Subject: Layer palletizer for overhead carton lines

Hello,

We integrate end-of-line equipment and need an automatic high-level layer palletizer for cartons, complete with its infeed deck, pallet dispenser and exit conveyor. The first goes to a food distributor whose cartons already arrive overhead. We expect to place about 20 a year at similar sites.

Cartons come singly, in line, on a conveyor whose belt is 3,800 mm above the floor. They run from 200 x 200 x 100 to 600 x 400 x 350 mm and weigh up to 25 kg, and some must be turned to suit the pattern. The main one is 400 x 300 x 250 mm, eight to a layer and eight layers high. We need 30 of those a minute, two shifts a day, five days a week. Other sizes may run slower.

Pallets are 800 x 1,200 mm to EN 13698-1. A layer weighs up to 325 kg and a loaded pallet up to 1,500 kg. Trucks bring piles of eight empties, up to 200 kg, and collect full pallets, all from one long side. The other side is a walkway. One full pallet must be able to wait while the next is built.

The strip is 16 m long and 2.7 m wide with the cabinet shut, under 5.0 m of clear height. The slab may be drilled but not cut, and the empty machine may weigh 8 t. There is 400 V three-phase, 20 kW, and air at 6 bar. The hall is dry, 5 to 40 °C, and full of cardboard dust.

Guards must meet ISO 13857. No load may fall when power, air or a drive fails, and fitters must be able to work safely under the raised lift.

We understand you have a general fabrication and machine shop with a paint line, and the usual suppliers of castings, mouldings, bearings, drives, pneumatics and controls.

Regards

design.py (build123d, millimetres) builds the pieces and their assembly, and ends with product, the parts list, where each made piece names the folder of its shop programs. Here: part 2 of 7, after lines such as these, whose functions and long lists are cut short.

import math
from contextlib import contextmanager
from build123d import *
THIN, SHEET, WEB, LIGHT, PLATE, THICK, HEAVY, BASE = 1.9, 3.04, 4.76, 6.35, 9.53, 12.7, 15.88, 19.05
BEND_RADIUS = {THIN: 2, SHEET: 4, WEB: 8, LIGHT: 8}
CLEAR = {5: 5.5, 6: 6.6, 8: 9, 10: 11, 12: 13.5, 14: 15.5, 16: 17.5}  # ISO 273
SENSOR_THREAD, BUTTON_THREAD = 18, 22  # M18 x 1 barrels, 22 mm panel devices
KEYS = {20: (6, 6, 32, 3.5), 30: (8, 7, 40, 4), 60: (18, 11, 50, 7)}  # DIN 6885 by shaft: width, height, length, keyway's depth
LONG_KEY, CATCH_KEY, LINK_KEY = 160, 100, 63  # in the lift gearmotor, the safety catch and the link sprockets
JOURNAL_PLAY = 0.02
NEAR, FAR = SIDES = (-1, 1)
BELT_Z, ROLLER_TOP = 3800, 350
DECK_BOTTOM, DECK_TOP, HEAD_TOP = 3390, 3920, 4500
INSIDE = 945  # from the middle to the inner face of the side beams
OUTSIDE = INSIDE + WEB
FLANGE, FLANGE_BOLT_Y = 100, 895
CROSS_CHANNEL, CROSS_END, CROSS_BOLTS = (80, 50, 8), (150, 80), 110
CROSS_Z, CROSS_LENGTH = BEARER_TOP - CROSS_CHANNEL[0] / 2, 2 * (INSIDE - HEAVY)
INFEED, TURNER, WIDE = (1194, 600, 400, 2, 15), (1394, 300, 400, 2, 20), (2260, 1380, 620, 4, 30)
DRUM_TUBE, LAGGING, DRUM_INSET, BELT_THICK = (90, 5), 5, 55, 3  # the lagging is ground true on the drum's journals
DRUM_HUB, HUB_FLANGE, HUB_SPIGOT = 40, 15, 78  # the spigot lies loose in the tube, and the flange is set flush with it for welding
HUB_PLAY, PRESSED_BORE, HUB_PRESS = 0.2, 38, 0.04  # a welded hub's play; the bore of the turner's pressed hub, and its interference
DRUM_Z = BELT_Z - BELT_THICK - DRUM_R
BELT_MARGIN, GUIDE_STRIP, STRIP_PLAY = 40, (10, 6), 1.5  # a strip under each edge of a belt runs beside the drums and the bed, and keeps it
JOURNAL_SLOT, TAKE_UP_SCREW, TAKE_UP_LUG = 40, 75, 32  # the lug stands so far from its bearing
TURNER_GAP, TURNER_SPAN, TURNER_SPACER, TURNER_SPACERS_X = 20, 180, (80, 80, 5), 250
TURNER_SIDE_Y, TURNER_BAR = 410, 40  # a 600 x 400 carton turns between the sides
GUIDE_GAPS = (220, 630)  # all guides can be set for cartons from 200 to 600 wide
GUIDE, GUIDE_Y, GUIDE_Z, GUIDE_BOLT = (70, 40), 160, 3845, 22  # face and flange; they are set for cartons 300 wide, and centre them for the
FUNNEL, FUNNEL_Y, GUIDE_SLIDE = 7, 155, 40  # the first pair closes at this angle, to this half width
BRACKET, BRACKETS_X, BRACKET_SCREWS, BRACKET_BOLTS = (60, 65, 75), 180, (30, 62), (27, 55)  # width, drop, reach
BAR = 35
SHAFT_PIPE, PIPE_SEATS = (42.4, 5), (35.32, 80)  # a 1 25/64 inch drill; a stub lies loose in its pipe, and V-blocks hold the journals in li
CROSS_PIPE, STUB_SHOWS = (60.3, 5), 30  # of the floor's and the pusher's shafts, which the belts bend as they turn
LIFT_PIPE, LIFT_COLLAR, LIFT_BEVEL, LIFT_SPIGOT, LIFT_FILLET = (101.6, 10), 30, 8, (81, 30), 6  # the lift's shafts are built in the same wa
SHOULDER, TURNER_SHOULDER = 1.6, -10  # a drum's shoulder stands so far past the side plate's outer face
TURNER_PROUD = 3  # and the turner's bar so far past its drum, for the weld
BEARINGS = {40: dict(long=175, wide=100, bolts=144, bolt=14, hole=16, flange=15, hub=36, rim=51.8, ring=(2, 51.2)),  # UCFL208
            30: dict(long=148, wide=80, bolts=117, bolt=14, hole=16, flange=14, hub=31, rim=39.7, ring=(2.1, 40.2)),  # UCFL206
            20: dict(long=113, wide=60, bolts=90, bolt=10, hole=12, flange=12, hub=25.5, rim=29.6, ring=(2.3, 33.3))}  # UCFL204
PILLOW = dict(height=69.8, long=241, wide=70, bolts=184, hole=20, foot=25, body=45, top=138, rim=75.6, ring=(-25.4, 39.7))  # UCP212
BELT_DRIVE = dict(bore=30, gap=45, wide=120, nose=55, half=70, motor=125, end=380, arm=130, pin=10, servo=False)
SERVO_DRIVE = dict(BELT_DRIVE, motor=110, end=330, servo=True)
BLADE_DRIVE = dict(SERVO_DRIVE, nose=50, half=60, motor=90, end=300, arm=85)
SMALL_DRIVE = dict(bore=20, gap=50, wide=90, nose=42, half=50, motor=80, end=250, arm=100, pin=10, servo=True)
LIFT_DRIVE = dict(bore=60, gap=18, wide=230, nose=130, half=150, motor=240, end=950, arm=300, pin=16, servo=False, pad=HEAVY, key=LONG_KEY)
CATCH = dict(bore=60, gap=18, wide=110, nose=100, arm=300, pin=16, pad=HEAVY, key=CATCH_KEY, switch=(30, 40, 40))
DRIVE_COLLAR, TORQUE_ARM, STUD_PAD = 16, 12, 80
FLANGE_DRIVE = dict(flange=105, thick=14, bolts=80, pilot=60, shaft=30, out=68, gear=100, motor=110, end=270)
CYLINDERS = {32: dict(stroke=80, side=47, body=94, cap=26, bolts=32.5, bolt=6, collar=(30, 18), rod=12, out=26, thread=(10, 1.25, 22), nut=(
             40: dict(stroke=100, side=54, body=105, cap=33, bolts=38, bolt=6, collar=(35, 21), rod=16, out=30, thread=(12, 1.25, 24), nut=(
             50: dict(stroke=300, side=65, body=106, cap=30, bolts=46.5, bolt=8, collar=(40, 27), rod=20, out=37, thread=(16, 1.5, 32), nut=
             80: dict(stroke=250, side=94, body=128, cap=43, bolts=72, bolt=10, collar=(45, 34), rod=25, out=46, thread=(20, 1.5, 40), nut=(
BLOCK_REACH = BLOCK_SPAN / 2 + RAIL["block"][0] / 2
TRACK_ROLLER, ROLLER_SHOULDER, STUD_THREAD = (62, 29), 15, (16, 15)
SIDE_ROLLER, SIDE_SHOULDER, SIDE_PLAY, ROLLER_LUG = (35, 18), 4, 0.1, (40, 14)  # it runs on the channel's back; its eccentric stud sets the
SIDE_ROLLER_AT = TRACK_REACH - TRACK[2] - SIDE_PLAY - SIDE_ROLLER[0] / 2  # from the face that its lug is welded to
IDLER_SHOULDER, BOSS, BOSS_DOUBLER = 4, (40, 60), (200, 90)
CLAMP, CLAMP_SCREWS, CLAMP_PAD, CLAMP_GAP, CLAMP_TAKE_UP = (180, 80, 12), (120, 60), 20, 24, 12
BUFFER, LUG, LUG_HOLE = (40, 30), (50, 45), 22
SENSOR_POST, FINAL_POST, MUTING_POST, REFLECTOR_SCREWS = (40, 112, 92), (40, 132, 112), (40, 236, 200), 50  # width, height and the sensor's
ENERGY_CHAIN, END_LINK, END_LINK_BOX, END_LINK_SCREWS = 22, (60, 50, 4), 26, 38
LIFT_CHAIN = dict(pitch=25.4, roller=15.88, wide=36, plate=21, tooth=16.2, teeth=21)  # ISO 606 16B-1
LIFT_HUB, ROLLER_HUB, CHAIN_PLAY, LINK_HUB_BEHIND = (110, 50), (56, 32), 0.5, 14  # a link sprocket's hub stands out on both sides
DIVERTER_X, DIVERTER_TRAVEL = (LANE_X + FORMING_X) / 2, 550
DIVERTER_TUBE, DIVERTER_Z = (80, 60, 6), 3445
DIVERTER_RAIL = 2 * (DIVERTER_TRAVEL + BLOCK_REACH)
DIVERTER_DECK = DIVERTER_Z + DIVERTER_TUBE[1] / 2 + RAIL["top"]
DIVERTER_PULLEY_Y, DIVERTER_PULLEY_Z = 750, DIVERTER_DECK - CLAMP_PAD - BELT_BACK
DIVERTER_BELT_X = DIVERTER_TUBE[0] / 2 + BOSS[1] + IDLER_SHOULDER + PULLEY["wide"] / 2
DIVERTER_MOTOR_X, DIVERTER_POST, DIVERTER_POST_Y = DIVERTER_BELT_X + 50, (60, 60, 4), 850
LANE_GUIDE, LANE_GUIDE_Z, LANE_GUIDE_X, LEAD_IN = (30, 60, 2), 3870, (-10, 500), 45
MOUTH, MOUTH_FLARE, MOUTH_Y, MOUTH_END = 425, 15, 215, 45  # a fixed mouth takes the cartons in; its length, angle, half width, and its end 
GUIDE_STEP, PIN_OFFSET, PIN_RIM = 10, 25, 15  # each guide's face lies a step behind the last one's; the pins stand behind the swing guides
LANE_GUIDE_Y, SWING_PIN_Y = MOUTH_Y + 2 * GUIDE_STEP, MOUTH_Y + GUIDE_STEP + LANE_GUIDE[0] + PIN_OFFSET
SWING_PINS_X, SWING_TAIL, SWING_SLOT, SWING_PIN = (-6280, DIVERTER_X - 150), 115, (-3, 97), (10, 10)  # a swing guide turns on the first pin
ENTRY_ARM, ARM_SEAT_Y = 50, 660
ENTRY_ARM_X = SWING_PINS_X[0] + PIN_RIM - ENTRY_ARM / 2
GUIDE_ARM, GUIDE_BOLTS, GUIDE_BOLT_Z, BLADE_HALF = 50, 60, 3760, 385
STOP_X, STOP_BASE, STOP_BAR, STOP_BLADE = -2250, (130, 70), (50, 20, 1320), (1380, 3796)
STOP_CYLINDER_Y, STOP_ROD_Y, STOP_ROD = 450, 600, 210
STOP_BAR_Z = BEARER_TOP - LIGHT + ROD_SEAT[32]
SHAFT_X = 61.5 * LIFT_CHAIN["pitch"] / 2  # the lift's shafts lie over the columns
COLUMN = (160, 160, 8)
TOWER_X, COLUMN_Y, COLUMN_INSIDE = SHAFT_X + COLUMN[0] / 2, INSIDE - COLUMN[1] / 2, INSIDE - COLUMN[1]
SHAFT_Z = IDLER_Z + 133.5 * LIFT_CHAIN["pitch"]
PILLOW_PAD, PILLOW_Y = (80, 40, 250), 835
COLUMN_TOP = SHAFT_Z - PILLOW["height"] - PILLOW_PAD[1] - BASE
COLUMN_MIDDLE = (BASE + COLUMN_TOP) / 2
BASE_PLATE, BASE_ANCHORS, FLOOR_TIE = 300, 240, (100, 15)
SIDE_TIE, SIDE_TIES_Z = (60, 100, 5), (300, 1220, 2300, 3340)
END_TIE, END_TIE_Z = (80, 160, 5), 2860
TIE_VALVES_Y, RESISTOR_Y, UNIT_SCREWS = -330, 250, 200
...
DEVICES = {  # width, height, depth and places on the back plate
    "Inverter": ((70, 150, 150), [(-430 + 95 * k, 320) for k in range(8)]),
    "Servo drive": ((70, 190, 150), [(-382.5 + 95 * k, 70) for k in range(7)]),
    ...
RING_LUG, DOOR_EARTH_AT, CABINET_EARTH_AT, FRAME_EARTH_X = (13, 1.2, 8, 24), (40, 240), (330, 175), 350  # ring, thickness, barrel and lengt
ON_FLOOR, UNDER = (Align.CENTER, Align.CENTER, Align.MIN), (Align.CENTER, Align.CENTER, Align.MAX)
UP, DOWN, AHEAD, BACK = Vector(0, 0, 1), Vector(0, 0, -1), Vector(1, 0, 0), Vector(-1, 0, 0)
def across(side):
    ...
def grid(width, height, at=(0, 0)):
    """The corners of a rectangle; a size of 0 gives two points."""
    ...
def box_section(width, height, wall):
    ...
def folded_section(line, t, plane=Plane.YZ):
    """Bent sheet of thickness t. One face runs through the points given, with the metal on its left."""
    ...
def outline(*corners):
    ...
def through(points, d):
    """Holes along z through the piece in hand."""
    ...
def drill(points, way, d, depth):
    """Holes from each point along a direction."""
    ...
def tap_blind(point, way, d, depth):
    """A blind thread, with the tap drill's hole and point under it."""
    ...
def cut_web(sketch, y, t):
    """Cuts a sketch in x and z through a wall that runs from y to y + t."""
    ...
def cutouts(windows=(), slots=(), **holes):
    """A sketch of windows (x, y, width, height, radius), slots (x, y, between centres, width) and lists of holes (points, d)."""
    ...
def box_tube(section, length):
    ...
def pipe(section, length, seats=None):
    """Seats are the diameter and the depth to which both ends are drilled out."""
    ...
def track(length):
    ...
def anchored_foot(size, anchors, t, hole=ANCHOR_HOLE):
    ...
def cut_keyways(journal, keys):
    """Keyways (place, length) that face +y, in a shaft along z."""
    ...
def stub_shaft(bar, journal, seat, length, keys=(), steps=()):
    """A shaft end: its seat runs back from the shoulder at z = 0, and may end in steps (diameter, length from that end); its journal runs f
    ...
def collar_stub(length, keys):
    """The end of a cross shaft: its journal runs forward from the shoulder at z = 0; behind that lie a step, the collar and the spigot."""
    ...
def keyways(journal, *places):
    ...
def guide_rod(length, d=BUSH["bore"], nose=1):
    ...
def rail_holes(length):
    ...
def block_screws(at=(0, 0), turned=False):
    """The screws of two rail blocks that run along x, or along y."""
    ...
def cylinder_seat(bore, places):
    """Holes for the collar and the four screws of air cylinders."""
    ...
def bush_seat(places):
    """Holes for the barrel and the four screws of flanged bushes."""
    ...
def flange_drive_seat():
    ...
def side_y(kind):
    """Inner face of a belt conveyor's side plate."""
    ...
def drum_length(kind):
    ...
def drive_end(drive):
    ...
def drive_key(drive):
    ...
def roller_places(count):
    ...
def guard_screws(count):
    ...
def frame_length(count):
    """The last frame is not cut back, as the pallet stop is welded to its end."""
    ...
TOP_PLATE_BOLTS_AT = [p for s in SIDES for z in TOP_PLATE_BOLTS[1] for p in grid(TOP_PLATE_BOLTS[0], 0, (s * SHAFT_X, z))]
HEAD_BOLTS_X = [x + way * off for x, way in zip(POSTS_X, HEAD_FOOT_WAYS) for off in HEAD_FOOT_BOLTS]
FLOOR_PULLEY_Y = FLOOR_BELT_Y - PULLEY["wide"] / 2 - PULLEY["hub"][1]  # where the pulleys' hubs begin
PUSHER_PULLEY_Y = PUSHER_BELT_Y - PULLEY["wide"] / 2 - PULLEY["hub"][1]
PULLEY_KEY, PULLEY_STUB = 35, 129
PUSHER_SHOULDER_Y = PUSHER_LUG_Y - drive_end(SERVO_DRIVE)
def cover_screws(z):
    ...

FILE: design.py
def sensor_post(size, reflector=False):
    """It is welded on along y = 0."""
    width, height, hole = size
    with BuildPart() as post:
        Box(width, height, LIGHT, align=(Align.CENTER, Align.MIN, Align.CENTER))
        through([(0, hole)], SENSOR_THREAD)
        if reflector:
            through(grid(0, REFLECTOR_SCREWS, (0, hole)), 5)
    return post.part


def make_sensor_post():
    return sensor_post(SENSOR_POST)


def make_final_switch_post():
    return sensor_post(FINAL_POST)


def make_muting_post():
    return sensor_post(MUTING_POST, reflector=True)


def make_infeed_drum():
    return pipe(DRUM_TUBE, drum_length(INFEED) - 2 * HUB_FLANGE)


def make_turner_drum():
    return pipe(DRUM_TUBE, drum_length(TURNER) - 2 * HUB_FLANGE)


def make_wide_drum():
    return pipe(DRUM_TUBE, drum_length(WIDE) - 2 * HUB_FLANGE)


def drum_hub(hole):
    """Its flange's outer face lies on z = 0, its spigot toward +z."""
    bore, rim, spigot = hole / 2, DRUM_TUBE[0] / 2, HUB_SPIGOT / 2
    with BuildPart() as hub:
        with BuildSketch(Plane.XZ):
            add(outline((bore, 0), (rim - 1, 0), (rim, 1), (rim, HUB_FLANGE), (spigot, HUB_FLANGE), (spigot, DRUM_HUB - 1), (spigot - 1, DRUM_HUB), (bore, DRUM_HUB)))
        revolve(axis=Axis.Z)
    return hub.part


def make_drum_hub():
    return drum_hub(BAR + HUB_PLAY)


def make_turner_hub():
    return drum_hub(PRESSED_BORE)


DRUM_SEAT = SHOULDER + WEB + BELT_MARGIN + GUIDE_STRIP[0] + STRIP_PLAY + DRUM_HUB + 5
TURNER_SEAT = TURNER_SHOULDER + WEB + TURNER_SPAN + side_y(TURNER) - TURNER_GAP / 2 - GUIDE_STRIP[0] - STRIP_PLAY + TURNER_PROUD  # the bar runs through the inner bearing at its full size
TURNER_TAIL = drum_length(TURNER) + TURNER_PROUD
TURNER_STEPS = [(BAR, TURNER_TAIL - DRUM_HUB), (PRESSED_BORE + HUB_PRESS, TURNER_TAIL)]  # the pressed hub slips over the first, and sits on the second
PLAIN_JOURNAL = BEARINGS[30]["ring"][1] + 3


def make_drum_stub():
    return stub_shaft(BAR, 30, DRUM_SEAT, PLAIN_JOURNAL - SHOULDER)


def make_drum_drive_stub():
    return stub_shaft(BAR, 30, DRUM_SEAT, drive_end(BELT_DRIVE) - SHOULDER, keyways(30, drive_key(BELT_DRIVE) - SHOULDER))


def make_turner_shaft():
    return stub_shaft(TURNER_BAR - JOURNAL_PLAY, 30, TURNER_SEAT, PLAIN_JOURNAL - TURNER_SHOULDER, steps=TURNER_STEPS)


def make_turner_drive_shaft():
    return stub_shaft(TURNER_BAR - JOURNAL_PLAY, 30, TURNER_SEAT, drive_end(SERVO_DRIVE) - TURNER_SHOULDER, keyways(30, drive_key(SERVO_DRIVE) - TURNER_SHOULDER), TURNER_STEPS)


def make_side_guide():
    """Its face lies on y = 0; the slots let it be set at an angle."""
    with BuildPart() as guide:
        extrude(folded_section([(0, GUIDE[0]), (0, 0), (GUIDE[1], 0)], SHEET), amount=INFEED[0] / 2, both=True)
        extrude(cutouts(slots=[(x, y, 10, CLEAR[8]) for x, y in grid(2 * BRACKETS_X, 0, (0, GUIDE_BOLT))]), amount=SHEET, mode=Mode.SUBTRACT)
    return guide.part


def make_guide_slide():
    """A side guide is screwed to it at the origin; it runs out along y over a bracket."""
    first, last = (side_y(INFEED) + WEB + bolt - gap / 2 - GUIDE_BOLT for bolt, gap in zip(BRACKET_BOLTS, GUIDE_GAPS[::-1]))
    with BuildPart() as slide:
        with BuildSketch():
            with Locations((0, last / 2)):
                RectangleRounded(GUIDE_SLIDE, last + 30, 5)
            with Locations((0, (first + last) / 2)):
                SlotCenterToCenter(last - first, CLEAR[8], rotation=90, mode=Mode.SUBTRACT)
        extrude(amount=LIGHT)
        through([(0, 0)], 8)
    return slide.part


def make_guide_bracket():
    width, drop, reach = BRACKET
    with BuildPart() as bracket:
        extrude(folded_section([(reach, 0), (0, 0), (0, -drop)], SHEET), amount=width / 2, both=True)
        drill([(x, 0, DRUM_Z + BRACKET_SCREWS[1] - GUIDE_Z) for x, _ in grid(BRACKET_SCREWS[0], 0)], across(FAR), CLEAR[6], SHEET)
        drill([(0, y, 0) for y in BRACKET_BOLTS], DOWN, CLEAR[8], SHEET)
    return bracket.part


# ======================================================================================== lane diverter and row stop
def make_diverter_beam():
    with BuildPart() as beam:
        extrude(box_section(*DIVERTER_TUBE), amount=CROSS_LENGTH / 2, both=True)
        drill([(0, DIVERTER_TUBE[1] / 2, z) for z in rail_holes(DIVERTER_RAIL)], across(NEAR), 6, DIVERTER_TUBE[2])
    return beam.part


def make_idler_boss():
    with BuildPart() as boss:
        Cylinder(BOSS[0] / 2, BOSS[1], align=UNDER)
        tap_blind((0, 0, 0), DOWN, STUD_THREAD[0], 24)
    return boss.part


def make_boss_doubler():
    """It spreads the belt's pull from an idler's boss over the beam's web."""
    with BuildPart() as pad:
        Box(*BOSS_DOUBLER, HEAVY)
        Hole(BOSS[0] / 2 + 0.1)
    return pad.part


def make_diverter_motor_post():
    return box_tube(DIVERTER_POST, DIVERTER_MOTOR_X - PLATE - DIVERTER_TUBE[0] / 2)


def make_diverter_motor_plate():
    with BuildPart() as plate:
        with Locations((FLANGE_DRIVE["flange"] / 2 + 5, 0)):
            Box(DIVERTER_POST_Y - DIVERTER_PULLEY_Y + FLANGE_DRIVE["flange"], FLANGE_DRIVE["flange"] + 5, PLATE, align=(Align.MAX, Align.CENTER, Align.CENTER))
        flange_drive_seat()
    return plate.part


def make_diverter_carriage():
    reach = DIVERTER_BELT_X + CLAMP[1] / 2 + 8
    with BuildPart() as plate:
        extrude(outline((-45, -BLOCK_REACH), (45, -BLOCK_REACH), (reach, -CLAMP[0] / 2), (reach, CLAMP[0] / 2), (45, BLOCK_REACH), (-45, BLOCK_REACH)), amount=THICK / 2, both=True)
        through(block_screws(turned=True), CLEAR[6])
    return plate.part


def make_diverter_blade():
    """It stands in the gap between two belts, where its edge bears the cartons up; the lane guides' arms are set along its slots."""
    level, crown = (z - DIVERTER_DECK - THICK for z in (GUIDE_BOLT_Z, BELT_Z - BELT_THICK))
    first, last = (gap / 2 + 2 * GUIDE_STEP + LANE_GUIDE[0] for gap in GUIDE_GAPS)
    half = [(BLOCK_REACH - 10, 0), (BLADE_HALF, level - 30), (BLADE_HALF, crown)]
    with BuildPart() as blade:
        extrude(outline(*half, *[(-y, z) for y, z in half[::-1]]), amount=THICK / 2, both=True)
        slots = [(y, z, last - first + GUIDE_BOLTS, CLEAR[10]) for y, z in grid(first + last - GUIDE_BOLTS, 0, (0, level))]
        extrude(cutouts([(0, 120, 280, 110, 30)], slots), amount=THICK, both=True, mode=Mode.SUBTRACT)
    return blade.part


def make_guide_arm():
    """It is welded to a lane guide along x = 0; its bolts lie on y = 0."""
    heel, top = -GUIDE_BOLTS - 20, LANE_GUIDE_Z + LANE_GUIDE[1] / 2 - GUIDE_BOLT_Z
    with BuildPart() as arm:
        extrude(outline((heel, -20), (GUIDE_ARM, -20), (GUIDE_ARM, top), (0, top), (0, 30), (heel, 30)), amount=PLATE / 2, both=True)
        through([(-GUIDE_BOLTS, 0), (0, 0)], 10)
    return arm.part


def mitred_guide(length):
    """Its face looks toward -x, and its first end falls back from it."""
    with BuildPart() as guide:
        extrude(box_section(*LANE_GUIDE), amount=length / 2 + LANE_GUIDE[0], both=True)
        split(bisect_by=Plane((0, 0, length / 2), z_dir=DOWN))
        split(bisect_by=Plane((0, 0, -length / 2), z_dir=UP).rotated((0, LEAD_IN, 0)))
    return guide.part


def make_lane_guide():
    return mitred_guide(LANE_GUIDE_X[1] - LANE_GUIDE_X[0])


def make_swing_guide():
    return mitred_guide(SWING_PINS_X[1] - SWING_PINS_X[0] + SWING_TAIL)


def make_mouth_guide():
    return box_tube(LANE_GUIDE, MOUTH)


# The next four lie with their pin on the origin; x runs with the cartons, and y away from them.
def make_swing_lug():
    with BuildPart() as lug:
        extrude(outline((-PIN_RIM, -PIN_OFFSET), (4 * PIN_RIM, -PIN_OFFSET), (PIN_RIM, PIN_RIM), (-PIN_RIM, PIN_RIM)), amount=PLATE / 2, both=True)
        through([(0, 0)], SWING_PIN[0] + 0.2)
    return lug.part


def make_swing_slot():
    start, end = SWING_SLOT
    with BuildPart() as lug:
        extrude(outline((start - PIN_RIM, -PIN_OFFSET), (SWING_TAIL, -PIN_OFFSET), (SWING_TAIL, PIN_RIM), (start - PIN_RIM, PIN_RIM)), amount=PLATE / 2, both=True)
        extrude(cutouts(slots=[((start + end) / 2, 0, end - start, SWING_PIN[0] + 0.3)]), amount=PLATE, both=True, mode=Mode.SUBTRACT)
    return lug.part


def make_pin_lug():
    """It reaches from a guide's arm to the pin, round the swing guide's tail."""
    root, outer = DIVERTER_X + THICK / 2 - SWING_PINS_X[1], LANE_GUIDE_Y + LANE_GUIDE[0] + GUIDE_ARM - SWING_PIN_Y
    with BuildPart() as lug:
        extrude(outline((-PIN_RIM, -PIN_RIM), (PIN_RIM, -PIN_RIM), (SWING_SLOT[1], outer - 30), (root, outer - 30), (root, outer), (SWING_SLOT[1], outer), (-PIN_RIM, PIN_RIM)), amount=THICK / 2, both=True)
        through([(0, 0)], 8)
    return lug.part


def make_entry_arm():
    """It carries a mouth guide on its slanted edge, and is set along its slot."""
    flare, left = math.radians(MOUTH_FLARE), PIN_RIM - ENTRY_ARM
    edge = [(-MOUTH_END - x, MOUTH_Y - SWING_PIN_Y + LANE_GUIDE[0] / math.cos(flare) + x * math.tan(flare)) for x in (80, 0)]
    first, last = (ARM_SEAT_Y + s * CROSS_BOLTS / 2 - gap / 2 + MOUTH_Y - SWING_PIN_Y for s, gap in zip(SIDES, GUIDE_GAPS[::-1]))
    with BuildPart() as arm:
        extrude(outline((PIN_RIM, -PIN_RIM), (PIN_RIM, last + ENTRY_ARM / 2), (left, last + ENTRY_ARM / 2), (left, 60), *edge, (left, -PIN_RIM)), amount=THICK / 2, both=True)
        with BuildSketch():
            with Locations((ENTRY_ARM_X - SWING_PINS_X[0], (first + last) / 2)):
                SlotCenterToCenter(last - first, CLEAR[12], rotation=90)
        extrude(amount=THICK, both=True, mode=Mode.SUBTRACT)
        through([(0, 0)], 8)
    return arm.part


def make_clamp_pad():
    with BuildPart() as pad:
        Box(CLAMP[0], CLAMP[1], CLAMP_PAD)
        through(grid(*CLAMP_SCREWS), 6)
    return pad.part


def make_stop_base():
    width, depth = STOP_BASE
    with BuildPart() as base:
        extrude(folded_section([(width / 2, -depth), (width / 2, 0), (-width / 2, 0), (-width / 2, -depth)], LIGHT, Plane.XZ), amount=CROSS_LENGTH / 2, both=True)
        cylinder_seat(32, grid(0, 2 * STOP_CYLINDER_Y))
        bush_seat(grid(0, 2 * STOP_ROD_Y))
    return base.part


def make_stop_bar():
    with BuildPart() as bar:
        Box(*STOP_BAR)
        for y, d in ((STOP_CYLINDER_Y, CYLINDERS[32]["thread"][0]), (STOP_ROD_Y, CLEAR[10])):
            drill([(0, STOP_BAR[1] / 2, s * y) for s in SIDES], across(NEAR), d, STOP_BAR[1])
    return bar.part


def make_stop_blade():
    with BuildPart() as blade:
        Box(STOP_BLADE[0], STOP_BLADE[1] - STOP_BAR_Z - STOP_BAR[1], LIGHT, align=(Align.CENTER, Align.MIN, Align.CENTER))
        notches = [(s * y, 0, 70, 2 * height, 10) for s in SIDES for y, height in ((STOP_CYLINDER_Y, 20), (STOP_ROD_Y, 60))]
        extrude(cutouts(notches), amount=LIGHT, both=True, mode=Mode.SUBTRACT)
    return blade.part


def make_stop_rod():
    return guide_rod(STOP_ROD)


# ======================================================================================== table and sliding floor
def make_table_sheet():
    with BuildPart() as sheet:
        Box(TABLE_X[1] - TABLE_X[0], 2 * TABLE_Y, SHEET)
    return sheet.part


def make_table_skin():
    d, pitch, count = PLUG_WELDS
    with BuildPart() as sheet:
        Box(TABLE_X[1] - TABLE_X[0], 2 * TABLE_Y, TABLE_SKIN)
        through([(x, pitch * (k - (count - 1) / 2)) for x in TABLE_RIBS for k in range(count)], d)
    return sheet.part


def make_table_rib():
    return box_tube(RIB, 2 * (INSIDE - TABLE_EDGE[0]))


def make_table_edge():
    with BuildPart() as bar:
        Box(*TABLE_EDGE, TABLE_X[1] - TABLE_X[0])
        drill([(TABLE_EDGE[0] / 2, 0, x) for x in TABLE_BOLTS], BACK, 12, TABLE_EDGE[0])
    return bar.part


def make_floor_sheet():
    half, top, inside = FLOOR[0] / 2, SHEET / 2, FLOOR[1] / 2 - FLOOR_CARRIER[0]
    knee, tip = (half - FLOOR_NOSE, top), (half, top - FLOOR_NOSE * math.tan(math.radians(NOSE_SLOPE)))
    root = knee[0] - NOSE_SLIT
    with BuildPart() as sheet:
        Box(*FLOOR, SHEET)
        with Locations((root, 0)):
            Box(half - root, 2 * inside, SHEET, align=(Align.MIN, Align.CENTER, Align.CENTER), mode=Mode.SUBTRACT)
        extrude(folded_section([tip, knee, (root, top)], SHEET, Plane.XZ), amount=inside - NOSE_SLIT, both=True)
    return sheet.part


def make_floor_rib():
    return box_tube(RIB, FLOOR[1] - 2 * FLOOR_CARRIER[0])


def make_floor_carrier():
    with BuildPart() as bar:
        Box(*FLOOR_CARRIER, FLOOR[0])
        drill([(FLOOR_CARRIER[0] / 2, FLOOR_ROLLER_Z - FLOOR_CARRIER_Z, s * FLOOR_ROLLERS_X) for s in SIDES], BACK, STUD_THREAD[0], FLOOR_CARRIER[0])
    return bar.part


def make_floor_belt_arm():
    with BuildPart() as arm:
        with Locations((0, CLAMP[1] / 2)):
            Box(CLAMP[0], FLOOR_BELT_Y + CLAMP[1] / 2 - FLOOR[1] / 2, CLAMP_PAD, align=(Align.CENTER, Align.MAX, Align.CENTER))
        through(grid(*CLAMP_SCREWS), 6)
    return arm.part


def make_floor_rail():
    return track(FLOOR_RAIL_X[1] - FLOOR_RAIL_X[0])


def make_rail_standoff():
    return box_tube(STANDOFF, INSIDE - PLATE - FLOOR_RAIL_Y)


def make_standoff_doubler():
    """It spreads a standoff's moment over the thin side."""
    with BuildPart() as pad:
        Box(*STANDOFF_DOUBLER, PLATE)
    return pad.part


def make_floor_shaft():
    return pipe(CROSS_PIPE, 2 * (FLOOR_PULLEY_Y - STUB_SHOWS))


def make_pulley_stub():
    return collar_stub(PULLEY_STUB, keyways(30, PULLEY_KEY))


def make_floor_drive_stub():
    wall = OUTSIDE - FLOOR_PULLEY_Y
    return collar_stub(wall + drive_end(SERVO_DRIVE), keyways(30, PULLEY_KEY, wall + drive_key(SERVO_DRIVE)))


# ======================================================================================== tower
def make_column():
    """Its +y face looks out of the tower."""
    half, wall = COLUMN[0] / 2, COLUMN[2]
    with BuildPart() as post:
        extrude(box_section(*COLUMN), amount=(COLUMN_TOP - BASE) / 2, both=True)
        drill([(x, half, z - COLUMN_MIDDLE) for level in TOP_PLATE_BOLTS[1] for x, z in grid(TOP_PLATE_BOLTS[0], 0, (0, level))], across(NEAR), 8, wall)
        drill([(0, half, z - COLUMN_MIDDLE) for z in PANEL_SCREWS_Z], across(NEAR), 6, wall)
    return post.part


def make_stud_pad():
    """It gives a full M16 thread to a chain idler's stud, or to the bolt of a torque arm on the lift's shafts."""
    with BuildPart() as pad:
        Box(STUD_PAD, STUD_PAD, HEAVY)
        Hole(STUD_THREAD[0] / 2)
    return pad.part


def make_roller_lug():
    """It carries a side roller, and is welded on along y = 0."""
    width, rim = ROLLER_LUG
    with BuildPart() as lug:
        Box(width, SIDE_ROLLER_AT + rim, THICK, align=(Align.CENTER, Align.MIN, Align.MAX))
        through([(0, SIDE_ROLLER_AT)], STUD_THREAD[0])
    return lug.part


def make_floor_roller_lug():
    return make_roller_lug()


def make_base_plate():
    return anchored_foot(BASE_PLATE, BASE_ANCHORS, BASE)


def make_column_cap():
    with BuildPart() as cap:
        with BuildSketch():
            RectangleRounded(COLUMN[0], COLUMN[1], 2 * COLUMN[2])
        extrude(amount=BASE / 2, both=True)
    return cap.part


def make_pillow_pad():
    with BuildPart() as pad:
        Box(*PILLOW_PAD)
        drill([(0, PILLOW_PAD[1] / 2, s * PILLOW["bolts"] / 2) for s in SIDES], across(NEAR), 16, PILLOW_PAD[1])
    return pad.part


def side_tie(cabinet):
    with BuildPart() as tie:
        extrude(box_section(*SIDE_TIE), amount=SHAFT_X - COLUMN[0] / 2, both=True)
        if cabinet:
            drill([(-SIDE_TIE[0] / 2, 0, CABINET_X + s * CABINET_BOLTS[0] / 2) for s in SIDES], AHEAD, 8, SIDE_TIE[2])
            drill([(0, -SIDE_TIE[1] / 2, FRAME_EARTH_X)], across(FAR), 6, SIDE_TIE[2])
    return tie.part


def make_side_tie():
    return side_tie(False)


def make_cabinet_tie():
    return side_tie(True)


def make_end_tie():
    with BuildPart() as tie:
        extrude(box_section(*END_TIE), amount=COLUMN_INSIDE, both=True)
        drill([(0, END_TIE[1] / 2, s * UNIT_SCREWS / 2 - y) for y in (TIE_VALVES_Y, RESISTOR_Y) for s in SIDES], across(NEAR), 6, END_TIE[2])
    return tie.part


def make_lift_stop_arm():
    """The buffer's axis lies on the origin."""
    with BuildPart() as arm:
        tip, root, back = BUFFER[0] / 2, CROSS_END[0] / 2, TOP_STOP_Y + THICK - TOP_BUFFER[1]
        half = [(tip, -tip), (root, back - THICK), (root, back)]
        extrude(outline(*half, *[(-x, y) for x, y in half[::-1]]), amount=HEAVY / 2, both=True)
        through([(0, 0)], 10)
    return arm.part


def make_lift_stop_post():
    """Its bolts lie on y = 0."""
    with BuildPart() as post:
        with Locations((0, -CROSS_END[1] / 2)):
            Box(CROSS_END[0], TOP_STOP_Z - SIDE_TIES_Z[-1] + CROSS_END[1] / 2, THICK, align=(Align.CENTER, Align.MIN, Align.CENTER))
        through(grid(CROSS_BOLTS, 0), CLEAR[12])
    return post.part


def make_cable_tie_bar():
    with BuildPart() as bar:
        Box(*TIE_BAR, 2 * SHAFT_X - COLUMN[0])
    return bar.part


def make_floor_tie():
    with BuildPart() as tie:
        Box(*FLOOR_TIE, 2 * COLUMN_Y - BASE_PLATE)
    return tie.part


def make_lift_guide():
    return track(GUIDE_SPAN[1] - GUIDE_SPAN[0])


def make_buffer_post():
    with BuildPart() as post:
        Cylinder(LANDING_BUFFER[0] / 2, LANDING_Z - FLOOR_TIE[1], align=UNDER)
        tap_blind((0, 0, 0), DOWN, 12, 22)
    return post.part


def make_buffer_foot():
    with BuildPart() as bar:
        Box(*FLOOR_TIE, SHAFT_X - FLOOR_TIE[0] / 2 - BUFFER_FOOT_X)
    return bar.part


def make_landing_pad():
    with BuildPart() as pad:
        Box(LANDING_PAD, LANDING_PAD, THICK)
    return pad.part


def make_strike_plate():
    with BuildPart() as plate:
        Box(*STRIKE_PLATE, THICK)
    return plate.part


def make_pin_plate():
    """The locking pin's axis lies on the origin, the column toward +x."""
    (rim, top, depth), column = PIN_PLATE, SHAFT_X - COLUMN[0] / 2 - PIN_X
    with BuildPart() as plate:
        extrude(outline((-rim, top), (-rim, -rim), (column, -depth), (column, top)), amount=HEAVY / 2, both=True)
        through([(0, 0)], PIN[0] + 0.5)
    return plate.part


def make_locking_pin():
    return guide_rod(PIN[1], PIN[0], PIN[2])


def make_link_pad():
    """It takes the end link of an energy chain."""
    with BuildPart() as pad:
        Box(*END_LINK[:2], THICK, align=ON_FLOOR)
        through(grid(0, END_LINK_SCREWS), 5)
    return pad.part


def trough(width, depth, length):
    """An energy chain's guide: it runs along x on z = 0."""
    extrude(folded_section([(-width / 2, depth), (-width / 2, 0), (width / 2, 0), (width / 2, depth)], THIN), amount=length / 2, both=True)

def make_lift_trough():
    left, right, depth, low, high = LIFT_TROUGH
    with BuildPart() as guide:
        trough(right - left, depth, high - low)
        through(grid(0, 20, ((high - low) / 2 - 200, (left + right) / 2 - sum(LIFT_LOOP))), 8)  # for the tie that holds the lead
    return guide.part


def top_plate(side):
    """The tower's upper side: its inner face lies on y = 0, its lower edge on z = 0."""
    def low(points):
        return [(x, z - SEAM_Z) for x, z in points]
    top = DECK_TOP - SEAM_Z
    with BuildPart() as plate:
        extrude(folded_section([(WEB, 0), (WEB, top), (WEB - FLANGE, top)], WEB), amount=TOWER_X, both=True)
        cut_web(cutouts(column=(low(TOP_PLATE_BOLTS_AT), CLEAR[8]), bearing=(low(grid(0, BEARINGS[30]["bolts"], (FLOOR_SHAFT_X, FLOOR_PULLEY_Z))), CLEAR[14])), 0, WEB)
        drill([(x, FLANGE_BOLT_Y - INSIDE, top) for x in HEAD_BOLTS_X if x > -TOWER_X], DOWN, CLEAR[12], WEB)
        if side == FAR:
            cut_web(cutouts(slots=[(TOWER_X, FLOOR_PULLEY_Z - SEAM_Z, 2 * (TOWER_X - FLOOR_SHAFT_X), JOURNAL_SLOT)], shafts=(low(grid(2 * SHAFT_X, 0, (0, SHAFT_Z))), 70),
                            arms=(low(grid(2 * SHAFT_X, 0, (0, SHAFT_Z - LIFT_DRIVE["arm"]))), CLEAR[16]), floor=(low([(FLOOR_SHAFT_X, FLOOR_PULLEY_Z + SERVO_DRIVE["arm"])]), CLEAR[10])), 0, WEB)
        else:
            z, width, height = COVER_OPENINGS[1]
            cut_web(cutouts([(COVER_X, z - SEAM_Z, width, height, 20)], cover=(low(cover_screws(COVERS_Z[1])), 6)), 0, WEB)
            extrude(Pos(0, -INSIDE, top) * cutouts([(*HEAD_SLOT, SLOT_CORNER)]), amount=-WEB, mode=Mode.SUBTRACT)
            mirror(about=Plane.XZ, mode=Mode.REPLACE)
    return plate.part


def make_near_top_plate():
    return top_plate(NEAR)


def make_far_top_plate():
    return top_plate(FAR)


def tower_panel(side):
    with BuildPart() as panel:
        extrude(outline((-TOWER_X, PANEL_BOTTOM), (TOWER_X, PANEL_BOTTOM), (TOWER_X, SEAM_Z - 1), (-TOWER_X, SEAM_Z - 1)), amount=SHEET / 2, both=True)
        through([(s * SHAFT_X, z) for s in SIDES for z in PANEL_SCREWS_Z], PANEL_HOLE)
        through([(-side * PIN_X, PIN_Z)], PIN_GROMMET)
        if side == NEAR:
            windows = [(CABINET_X, CABINET_Z, CABINET[0] + 6, CABINET[1] + 6, 2), (COVER_X, *COVER_OPENINGS[0], 20)]
            extrude(cutouts(windows, cover=(cover_screws(COVERS_Z[0]), 6)), amount=SHEET, both=True, mode=Mode.SUBTRACT)
        else:  # notches for the safety catch's lead and the mains cable
            middle = CABINET_X + DEVICES["Terminal block"][1][0][0]
            extrude(cutouts([(middle - 35, PANEL_BOTTOM, 20, 16, 2), (middle, PANEL_BOTTOM, 26, 16, 2)]), amount=SHEET, both=True, mode=Mode.SUBTRACT)
    return panel.part


def make_near_tower_panel():
    return tower_panel(NEAR)


def make_far_tower_panel():
    return tower_panel(FAR)


def make_cable_way_cover():
    with BuildPart() as cover:
        with BuildSketch():
            RectangleRounded(*COVER, 8)
        extrude(amount=THIN / 2, both=True)
        through([(x - COVER_X, z) for x, z in cover_screws(0)], CLEAR[6])
    return cover.part


# ======================================================================================== lift and pallet conveyors
def make_lift_cheek():
    (low, high), (dip, depth), (ear, ear_top), loop = CHEEK_Z, CHEEK_DIP, CHEEK_EAR, LIFT_LOOP[0]
    top = [(SHAFT_X + dip + depth, high), (SHAFT_X + dip, high - depth), (SHAFT_X - dip, high - depth), (SHAFT_X - dip - depth, high),
           (loop + LIFT_EAR[0] / 2, high), (loop + LIFT_EAR[0] / 2, LIFT_EAR[1]), (loop - LIFT_EAR[0] / 2, LIFT_EAR[1]), (loop - LIFT_EAR[0] / 2, high),
           (ear * 0.8 - GUIDES_X, high), (ear / 2 - GUIDES_X, ear_top), (-ear / 2 - GUIDES_X, ear_top), (-ear * 0.8 - GUIDES_X, high)]
    with BuildPart() as cheek:
        extrude(outline((-CHEEK_X, low), (CHEEK_TAIL, low), (CHEEK_TAIL, high), *top, (-CHEEK_X, high)), amount=HEAVY / 2, both=True)
        through([(-GUIDES_X, z) for z in LIFT_ROLLERS_Z], STUD_THREAD[0])
        through([(-GUIDES_X, CHEEK_WINDOW[0])], CHEEK_WINDOW[1])
        through([p for x in CHAIN_RUNS_X for p in grid(0, ANCHOR_BOLTS[1], (x + ANCHOR_BOLTS[0], ANCHOR_Z))], 12)
    return cheek.part


def make_cross_tube():
    return box_tube(CROSS_TUBE, 2 * (CHEEK_Y - HEAVY))


def make_trestle_beam():
    return box_tube(CROSS_TUBE, 2 * (FRAME_Y + FRAME_FLANGE))


def make_lift_shaft():
    return pipe(LIFT_PIPE, 2 * (LIFT_SHOULDER_Y - LIFT_COLLAR))


LIFT_KEYS = [(LIFT_HUB[1] / 2 + 1, KEYS[60][2]), (LINK_CHAIN_Y + (LIFT_CHAIN["tooth"] + LINK_HUB_BEHIND - LIFT_HUB[1]) / 2 - LIFT_WHEEL_Y, LINK_KEY)]


def lift_stub(end_y, keys):
    """Its journal runs forward from the collar at z = 0, out to end_y. The keys are placed from the lift sprocket's inner face."""
    r, collar, spigot = (60 - JOURNAL_PLAY) / 2, LIFT_PIPE[0] / 2, LIFT_SPIGOT[0] / 2
    length, end = end_y - LIFT_SHOULDER_Y, -LIFT_COLLAR - LIFT_SPIGOT[1]
    with BuildPart() as shaft:
        with BuildSketch(Plane.XZ) as profile:
            with BuildLine():
                Polyline((0, end), (spigot - 1, end), (spigot, end + 1), (spigot, -LIFT_COLLAR), (collar - LIFT_BEVEL, -LIFT_COLLAR), (collar, LIFT_BEVEL - LIFT_COLLAR),
                         (collar, 0), (r, 0), (r, length - 1), (r - 1, length), (0, length), close=True)
            make_face()
            fillet(profile.vertices().sort_by_distance((r, 0))[0], LIFT_FILLET)
        revolve(axis=Axis.Z)
        cut_keyways(60, [(z + LIFT_WHEEL_Y - LIFT_SHOULDER_Y, overall) for z, overall in keys])
    return shaft.part


def make_lift_stub():
    return lift_stub(PILLOW_Y + PILLOW["ring"][1] + 5, LIFT_KEYS[:1])


def far_lift_stub(unit):
    """It runs on through the tower's far side, into the gearmotor or the safety catch."""
    return lift_stub(OUTSIDE + drive_end(unit), [*LIFT_KEYS, (OUTSIDE - LIFT_WHEEL_Y + drive_key(unit), unit["key"])])


def make_lift_link_stub():
    return far_lift_stub(CATCH)


def make_lift_drive_stub():
    return far_lift_stub(LIFT_DRIVE)


def roller_frame(count, end):
    """A Z whose web's inner face lies on y = 0, with the rollers' axes on z = 0; its lower flange closes the chains' way from below. The motor lies at that end."""
    low, high = (z - ROLLER_Z for z in FRAME_Z)
    first, (length, width, offset) = end * roller_places(count)[-1], CHAIN_WINDOW
    with BuildPart() as frame:
        extrude(folded_section([(FRAME_FLANGE, high), (0, high), (0, low + SHEET), (GUARD_Y - FRAME_Y, low + SHEET)], SHEET), amount=frame_length(count) / 2, both=True)
        drill([(x, 0, 0) for x in roller_places(count)], across(FAR), CLEAR[10], SHEET)
        drill([(x, FRAME_SCREW_Y - FRAME_Y, high) for x in guard_screws(count)], DOWN, 6, SHEET)
        drill([(x, 0, z) for x, z in grid(DRIVE_GUARD_SCREWS[0], 0, (first - end * ROLLER_PITCH / 2, MOTOR_Z + DRIVE_GUARD_SCREWS[1] - ROLLER_Z))], across(FAR), 6, SHEET)
        extrude(Pos(0, 0, low) * cutouts([(first - end * offset, CHAIN_ROWS_Y[0] - FRAME_Y, length, width, 5)]), amount=SHEET, mode=Mode.SUBTRACT)
    return frame.part


def make_feed_roller_frame():
    return roller_frame(FEED_ROLLERS, -1)


def make_roller_frame():
    return roller_frame(LIFT_ROLLERS, -1)


def make_short_roller_frame():
    return roller_frame(LAST_ROLLERS, 1)


def chain_guard(count):
    """It lies on the far frame's top, at z = 0, and covers the sprockets; its lip is scalloped round the rollers."""
    lip, axes = GUARD_Y - FRAME_Y, ROLLER_Z - FRAME_Z[1]
    with BuildPart() as guard:
        extrude(folded_section([(FRAME_FLANGE, THIN), (lip, THIN), (lip, axes + GUARD_LIP_Z)], THIN), amount=frame_length(count) / 2, both=True)
        through([(x, FRAME_SCREW_Y - FRAME_Y) for x in guard_screws(count)], PANEL_HOLE)
        drill([(x, lip, axes) for x in roller_places(count)], across(FAR), SCALLOP, THIN)
        for s in SIDES:
            with Locations((s * frame_length(count) / 2, lip, axes)):
                Box(ROLLER_PITCH / 2, 2 * THIN, 2 * (GUARD_LIP_Z + 20), mode=Mode.SUBTRACT)
    return guard.part


def make_feed_chain_guard():
    return chain_guard(FEED_ROLLERS)


def make_chain_guard():
    return chain_guard(LIFT_ROLLERS)


def make_short_chain_guard():
    return chain_guard(LAST_ROLLERS)


def pallet_guide(count, start, inset):
    """It lies on the near frame's top, whose web is on y = 0; a ramp leads the pallet in."""
    face, end, square = FRAME_Y - GUARD_Y, frame_length(count) / 2, 40
    with BuildPart() as guide:
        extrude(outline((start, -FRAME_FLANGE), (end, -FRAME_FLANGE), (end, face), (start + square + inset / math.tan(math.radians(GUIDE_RAMP)), face),
                        (start + square, face - inset), (start, face - inset)), amount=LIGHT)
        through([(x, FRAME_Y - FRAME_SCREW_Y) for x in guard_screws(count) if x > start], PANEL_HOLE)
    return guide.part


def make_feed_pallet_guide():
    return pallet_guide(FEED_ROLLERS, FEED_GUIDE_START, GUIDE_INSETS[0])


def make_lift_pallet_guide():
    return pallet_guide(LIFT_ROLLERS, -frame_length(LIFT_ROLLERS) / 2, GUIDE_INSETS[1])


def make_pallet_stop():
    """Its face lies on x = 0, its lower edge on z = 0."""
    height, flange = PALLET_STOP
    with BuildPart() as channel:
        extrude(folded_section([(flange, height), (0, height), (0, 0), (flange, 0)], WEB, Plane.XZ), amount=FRAME_Y + FRAME_FLANGE, both=True)
    return channel.part


def make_drive_guard():
    """With the motor's plate it boxes the drive chain in. Its outer face lies on z = 0, about the motor's axis."""
    (half, low, high), bend = DRIVE_BOX, BEND_RADIUS[THIN] + THIN + 1
    depth = FRAME_Y + SHEET + THIN - MOTOR_PLATE_Y - PLATE - 1
    with BuildPart() as guard:
        extrude(folded_section([(low, depth), (low, 0), (DRIVE_GUARD_TOP, 0)], THIN), amount=half - bend, both=True)
        extrude(folded_section([(-half, depth), (-half, 0), (half, 0), (half, depth)], THIN, Plane.XZ.offset(-high)), amount=high - low - bend)
        through(grid(DRIVE_GUARD_SCREWS[0], 0, (0, DRIVE_GUARD_SCREWS[1])), PANEL_HOLE)
    return guard.part


def make_trestle_leg():
    return box_tube(TRESTLE_LEG, CROSS_TUBE_Z - CROSS_TUBE[1] / 2 - PLATE)


def make_small_foot():
    return anchored_foot(*TRESTLE_FOOT, PLATE, CLEAR[12])


def make_roller_motor_plate():
    reach, (half, bottom, top) = MOTOR_TO_TUBE - CROSS_TUBE[0] / 2, DRIVE_BOX
    low, high = (CROSS_TUBE_Z + s * (CROSS_TUBE[1] / 2 - 10) - MOTOR_Z for s in SIDES)
    with BuildPart() as plate:
        extrude(outline((-half, bottom), (half, bottom), (reach, low), (reach, high), (half, top), (-half, top)), amount=PLATE / 2, both=True)
        flange_drive_seat()
    return plate.part


# ======================================================================================== head
def make_head_beam():
    """Its +x face carries the rail; turned over, it serves the other side."""
    half, wall = HEAD_BEAM[0] / 2, HEAD_BEAM[2]
    with BuildPart() as beam:
        extrude(box_section(*HEAD_BEAM), amount=(HEAD_X[1] - HEAD_X[0]) / 2, both=True)
        drill([(half, 0, PUSHER_RAIL_X + x - HEAD_MIDDLE) for x in rail_holes(PUSHER_RAIL)], BACK, 6, wall)
        drill([(-half, 0, x - HEAD_MIDDLE) for x in GUARD_SCREWS_X], AHEAD, 6, wall)
    return beam.part


def head_end(buffers):
    with BuildPart() as beam:
        extrude(box_section(*HEAD_END), amount=HEAD_INSIDE, both=True)
        if buffers:
            drill([(HEAD_END[0] / 2, HEAD_BEAM_Z - HEAD_TOP + HEAD_END[1] / 2, s * (HEAD_INSIDE - LUG_HOLE)) for s in SIDES], BACK, 10, HEAD_END[2])
    return beam.part


def make_head_entry_beam():
    return head_end(True)


def make_head_end_beam():
    return head_end(False)


def make_head_post():
    with BuildPart() as post:
        extrude(box_section(*HEAD_POST), amount=(POST_Z[1] - POST_Z[0]) / 2, both=True)
        drill([(x * GUARD_SCREW_OFF, HEAD_POST[1] / 2, GUARD_SCREW_Z - sum(POST_Z) / 2) for x in (-1, 0, 1)], across(NEAR), 6, HEAD_POST[2])
    return post.part


def make_head_foot():
    with BuildPart() as foot:
        with Locations((-HEAD_POST[0] / 2, 0)):
            Box(HEAD_FOOT[0], 2 * (HEAD_Y - FLANGE_BOLT_Y), THICK, align=(Align.MIN, Align.CENTER, Align.CENTER))
        through([(x, 0) for x in HEAD_FOOT_BOLTS], CLEAR[12])
    return foot.part


def make_shelf():
    with BuildPart() as shelf:
        extrude(folded_section([(SHELF, WEB - SHELF_LIP), (SHELF, WEB), (0, WEB)], WEB, Plane.XZ), amount=HEAD_Y, both=True)
    return shelf.part


def guard_ends(number):
    return (HEAD_X[0], POSTS_X[1] - 1) if number == 0 else (POSTS_X[1] + 1, HEAD_X[1])


def guard_screws_at(number):
    start, end = guard_ends(number)
    return [(x, z) for x in GUARD_SCREWS_X if start < x < end for z in (HEAD_BEAM_Z, GUARD_SCREW_Z) if z == HEAD_BEAM_Z or x != GUARD_SCREWS_X[1]]


def head_guard(number):
    """A slotted sheet that is folded over the near beam; its inner face lies on y = 0, the beam's top on z = 0."""
    start, end = guard_ends(number)
    middle = (start + end) / 2
    with BuildPart() as guard:
        extrude(folded_section([(HEAD_BEAM[0], THIN), (-THIN, THIN), (-THIN, GUARD_BOTTOM - HEAD_TOP)], THIN), amount=(end - start) / 2, both=True)
        with BuildSketch(Plane.XZ):
            with Locations((0, sum(POST_Z) / 2 - HEAD_TOP)):
                with GridLocations(*GUARD_SLOT_PITCH, int((end - start - 2 * HEAD_POST[0]) // GUARD_SLOT_PITCH[0]), GUARD_SLOT_ROWS):
                    SlotOverall(*GUARD_SLOT)
        extrude(amount=THIN, mode=Mode.SUBTRACT)
        drill([(x - middle, 0, z - HEAD_TOP) for x, z in guard_screws_at(number)], across(NEAR), PANEL_HOLE, THIN)
    return guard.part


def make_long_head_guard():
    return head_guard(0)


def make_short_head_guard():
    return head_guard(1)


def head_panel(number):
    start, end = guard_ends(number)
    with BuildPart() as panel:
        Box(end - start, HEAD_TOP - 15 - GUARD_BOTTOM, THIN, align=(Align.CENTER, Align.MIN, Align.CENTER))
        through([(x - (start + end) / 2, z - GUARD_BOTTOM) for x, z in guard_screws_at(number)], PANEL_HOLE)
    return panel.part


def make_long_head_panel():
    return head_panel(0)


def make_short_head_panel():
    return head_panel(1)


def make_guard_strip():
    with BuildPart() as strip:
        Box(GUARD_STRIP, HEAD_TOP - 3 - GUARD_BOTTOM, THIN, align=(Align.CENTER, Align.MIN, Align.CENTER))
        through([p for z in (HEAD_BEAM_Z, GUARD_SCREW_Z) for p in grid(2 * GUARD_SCREW_OFF, 0, (0, z - GUARD_BOTTOM))], CLEAR[6])
    return strip.part


# ======================================================================================== layer pusher
def make_bearing_pad():
    with BuildPart() as pad:
        Box(180, 100, BASE)
        through(grid(BEARINGS[30]["bolts"], 0), BEARINGS[30]["bolt"])
    return pad.part


def make_idler_bracket():
    with BuildPart() as bracket:
        extrude(outline((HEAD_X[0] + HEAD_END[0] - PUSHER_SHAFT_X + PUSHER_BELT, -25), (28, -25), (28, 25), (HEAD_X[0] + HEAD_END[0] - PUSHER_SHAFT_X + PUSHER_BELT, 60)), amount=HEAVY / 2, both=True)
        through([(0, 0)], STUD_THREAD[0])
    return bracket.part


def make_torque_bracket():
    face, arm = HEAD_X[1] - HEAD_END[0] - PUSHER_SHAFT_X, SERVO_DRIVE["arm"]
    with BuildPart() as bracket:
        extrude(outline((-25, -arm - 25), (25, -arm - 25), (face, -40), (face, 60), (50, 60), (50, -40), (-25, 20 - arm)), amount=THICK / 2, both=True)
        through([(0, -arm)], SERVO_DRIVE["pin"])
    return bracket.part


def pusher_side(floating):
    """The rail's line lies on y = 0."""
    low, half = PUSHER_TUBE_Z - PUSHER_TUBE[1] / 2 - 10 - HEAD_BEAM_Z, PUSHER_TUBE[0] / 2 + 15
    with BuildPart() as side:
        extrude(outline((BLOCK_REACH, 40), (-BLOCK_REACH, 40), (-BLOCK_REACH, -40), (PUSHER_TUBE_X - half, low), (PUSHER_TUBE_X + half, low), (BLOCK_REACH, -40)), amount=THICK / 2, both=True)
        through(block_screws(), CLEAR[6])
        if floating:
            through([(PUSHER_TUBE_X, PUSHER_TUBE_Z - HEAD_BEAM_Z)], CLEAR[10])
    return side.part


def make_pusher_side():
    return pusher_side(False)


def make_floating_side():
    return pusher_side(True)


def make_float_pin():
    return guide_rod(FLOAT_PIN)


def make_bush_plate():
    with BuildPart() as plate:
        with BuildSketch():
            RectangleRounded(*PUSHER_TUBE[:2], 2 * PUSHER_TUBE[2])
        extrude(amount=PLATE / 2, both=True)
        bush_seat([(0, 0)])
    return plate.part


def make_pusher_beam():
    return box_tube(PUSHER_TUBE, PUSHER_SIDE_Y - THICK + PUSHER_BEAM_END)


def make_pusher_tail():
    """The blade's hinge lies on the origin; its shaft comes up into the slot, and the raised blade lies under the long neck."""
    (half, drop), root, top = TAIL_HEAD, PUSHER_TUBE_X - PUSHER_TUBE[0] / 2 - BLADE_X, BLADE_HEEL + 5
    low, high = (PUSHER_TUBE_Z + s * (PUSHER_TUBE[1] / 2 - 2) - BLADE_Z for s in SIDES)
    with BuildPart() as tail:
        extrude(outline((-half, -drop), (half, -drop), (3 * half, low), (root, low), (root, high), (half + 30, top), (-30, top), (-half, drop)), amount=HEAVY / 2, both=True)
        with BuildSketch():
            with Locations((0, -drop)):
                SlotCenterToCenter(2 * drop, JOURNAL_SLOT, rotation=90)
        extrude(amount=HEAVY, both=True, mode=Mode.SUBTRACT)
        through(grid(BEARINGS[30]["bolts"], 0), BEARINGS[30]["bolt"])
        through([(0, BLADE_DRIVE["arm"])], BLADE_DRIVE["pin"])
    return tail.part


def make_heel_stop():
    """The blade's heel bears on it while the blade pushes."""
    with BuildPart() as block:
        Box(*HEEL_STOP)
    return block.part


TROUGH_BOLTS_X = (TROUGH_X[0] + TROUGH_BOLT, TROUGH_X[1] - TROUGH_BOLT)


def make_cable_ledge():
    with BuildPart() as ledge:
        extrude(box_section(*RIB), amount=(LEDGE_X[1] - LEDGE_X[0]) / 2, both=True)
        drill([(0, RIB[1] / 2, x - sum(LEDGE_X) / 2) for x in TROUGH_BOLTS_X], across(NEAR), CLEAR[6], RIB[1])
    return ledge.part


def make_pusher_trough():
    with BuildPart() as guide:
        trough(*PUSHER_TROUGH, TROUGH_X[1] - TROUGH_X[0])
        through([(x - sum(TROUGH_X) / 2, LEDGE_Y - PUSHER_LOOP_Y) for x in TROUGH_BOLTS_X], CLEAR[6])
    return guide.part


def make_pusher_shaft():
    return pipe(CROSS_PIPE, PUSHER_PULLEY_Y + PUSHER_SHOULDER_Y - 2 * STUB_SHOWS)


def make_pusher_drive_stub():
    return collar_stub(PUSHER_PULLEY_Y + PULLEY_STUB - PUSHER_SHOULDER_Y,
                       keyways(30, PUSHER_LUG_Y - drive_key(SERVO_DRIVE) - PUSHER_SHOULDER_Y, PUSHER_PULLEY_Y + PULLEY_KEY - PUSHER_SHOULDER_Y))


def make_blade_shaft():
    return pipe(SHAFT_PIPE, 2 * BLADE_ARM_Y + BLADE_ARM[1] + 10, PIPE_SEATS)


def make_blade_arm():
    """Its hinge lies on z = 0."""
    with BuildPart() as arm:
        extrude(Pos(0, 0, BLADE_HEEL) * box_section(*BLADE_ARM), amount=TONGUE_Z + TONGUE[1] / 2 - BLADE_Z - BLADE_HEEL)
        drill([(0, -BLADE_ARM[1] / 2, 0)], across(FAR), SHAFT_PIPE[0] + 0.1, BLADE_ARM[1])
    return arm.part


def make_tongue_bar():
    return box_tube(TONGUE, TONGUE_LENGTH)


def make_blade_face():
    with BuildPart() as face:
        with BuildSketch():
            RectangleRounded(BLADE_FACE[0], BLADE_FACE[2] - BLADE_FACE[1], 10)
        extrude(amount=WEB / 2, both=True)
    return face.part


# ======================================================================================== squaring plates
def make_squaring_beam():
    with BuildPart() as beam:
        extrude(box_section(*SQUARING_BEAM), amount=HEAD_Y - HEAD_POST[1], both=True)
        drill([(0, SQUARING_BEAM[1] / 2, z) for z in rail_holes(SQUARING_RAIL)], across(NEAR), 6, SQUARING_BEAM[2])
    return beam.part


def make_spindle_pad():
    with BuildPart() as pad:
        extrude(outline((-40, -65), (40, -65), (40, 130), (-40, 130)), amount=HEAVY / 2, both=True)
        through([*grid(0, BEARINGS[20]["bolts"]), (0, SMALL_DRIVE["arm"])], 10)
    return pad.part


def make_squaring_carriage():
    """Its +y end looks out of the head; turned over, it serves the other side."""
    hanger, outer = HANGER_X - SQUARING_ARM[0] / 2 - 8 - SQUARING_X, SQUARING_Y + LIGHT + SQUARING_ARM[0] + 8 - SQUARING_CARRIAGE_Y
    with BuildPart() as plate:
        extrude(outline((-45, -BLOCK_REACH), (45, -BLOCK_REACH), (45, outer), (hanger, outer), (hanger, outer - 120)), amount=THICK / 2, both=True)
        through(block_screws(turned=True), CLEAR[6])
    return plate.part


def make_nut_bracket():
    foot = SQUARING_DECK + THICK - SPINDLE_Z
    with BuildPart() as bracket:
        extrude(outline((-45, foot), (28, foot), (28, 42), (-45, 42)), amount=THICK / 2, both=True)
        extrude(cutouts(slots=[(28, 0, 56, BALL_NUT["barrel"] + 0.6)]), amount=THICK, both=True, mode=Mode.SUBTRACT)
        through(grid(*BALL_NUT_SCREWS), 6)
    return bracket.part


def make_squaring_hanger():
    return box_tube(SQUARING_ARM, SQUARING_DECK - SQUARING_FACE[3])


def make_squaring_arm():
    return box_tube(SQUARING_ARM, HANGER_X + SQUARING_ARM[0] / 2 - SQUARING_FACE[0])


def make_side_squaring_plate():
    """The tongues of the pusher and of the end plate run in its two slots, on y = 0."""
    start, end, low, high = SQUARING_FACE
    with BuildPart() as plate:
        extrude(outline((start, low - TONGUE_Z), (end, low - TONGUE_Z), (end, high - TONGUE_Z), (start, high - TONGUE_Z)), amount=LIGHT / 2, both=True)
        slots = [(edge, 0, 2 * abs(edge - root), SQUARING_SLOTS[2], 4) for edge, root in zip((start, end), SQUARING_SLOTS)]
        extrude(cutouts(slots), amount=LIGHT, both=True, mode=Mode.SUBTRACT)
    return plate.part


def make_end_mount():
    with BuildPart() as plate:
        with Locations((0, -45)):
            Box(2 * END_ROD_Y + 100, SQUARING_BEAM_Z + 15 - END_AXIS_Z + 45, PLATE, align=(Align.CENTER, Align.MIN, Align.CENTER))
        cylinder_seat(50, [(0, 0)])
        bush_seat(grid(2 * END_ROD_Y, 0))
    return plate.part


def make_end_yoke():
    with BuildPart() as yoke:
        Box(2 * END_ROD_Y + 60, *YOKE)
        through([(0, 0)], CYLINDERS[50]["thread"][0])
        through(grid(2 * END_ROD_Y, 0), CLEAR[10])
    return yoke.part


def make_end_spacer():
    with BuildPart() as spacer:
        Box(*END_SPACER)
    return spacer.part


def make_end_squaring_plate():
    """The cylinder's axis lies on the origin; the holes let the driver through."""
    low, high = SQUARING_FACE[2] - END_AXIS_Z, SQUARING_FACE[3] - END_AXIS_Z
    with BuildPart() as plate:
        with BuildSketch():
            with Locations((0, (low + high) / 2)):
                RectangleRounded(BLADE_FACE[0], high - low, 10)
        extrude(amount=WEB / 2, both=True)
        through(grid(2 * END_ROD_Y, 0), 30)
    return plate.part


def make_end_rod():
    return guide_rod(END_ROD)


# ======================================================================================== pallet dispenser
def mast(valve_box):
    with BuildPart() as post:
        extrude(box_section(*MAST), amount=(MAST_TOP - BASE) / 2, both=True)
        if valve_box:
            drill([(MAST[0] / 2, 0, z - (MAST_TOP + BASE) / 2) for _, z in grid(0, VALVE_BOX_BOLTS, (0, VALVE_BOX_Z))], BACK, 8, MAST[2])
    return post.part


def make_mast():
    return mast(False)


def make_valve_mast():
    return mast(True)


def make_mast_track():
    return track(MAST_TRACK[1] - MAST_TRACK[0])


def make_mast_cap():
    with BuildPart() as cap:
        with BuildSketch():
            RectangleRounded(MAST[0], MAST[1], 2 * MAST[2])
        extrude(amount=WEB / 2, both=True)
        Hole(3.5)  # vents the mast
    return cap.part


def make_cylinder_bracket():
    with BuildPart() as plate:
        Box(2 * MAST_X - MAST[0], MAST[1], BASE)
        cylinder_seat(80, grid(2 * FORK_CYLINDER_X, 0))
    return plate.part


def make_fork_cheek():
    """The fingers' middle lies on the origin."""
    tip, back, low, tip_top, top = FORK_CHEEK
    with BuildPart() as cheek:
        extrude(outline(*[(y, z - FINGER_Z) for y, z in ((tip, low), (back, low), (back, top), (FORK_TUBE_Y - 60, top), (tip, tip_top))]), amount=HEAVY / 2, both=True)
        through([(FORK_WINDOW[0], FORK_WINDOW[1] - FINGER_Z)], FORK_WINDOW[2])
        through([(MAST_Y, z - FINGER_Z) for z in FORK_ROLLERS_Z], STUD_THREAD[0])
        through([(0, 0)], CYLINDERS[40]["thread"][0])
        bush_seat(grid(2 * FINGER_Y, 0))
    return cheek.part


def make_fork_tube():
    return box_tube(FORK_TUBE, 2 * FORK_X)
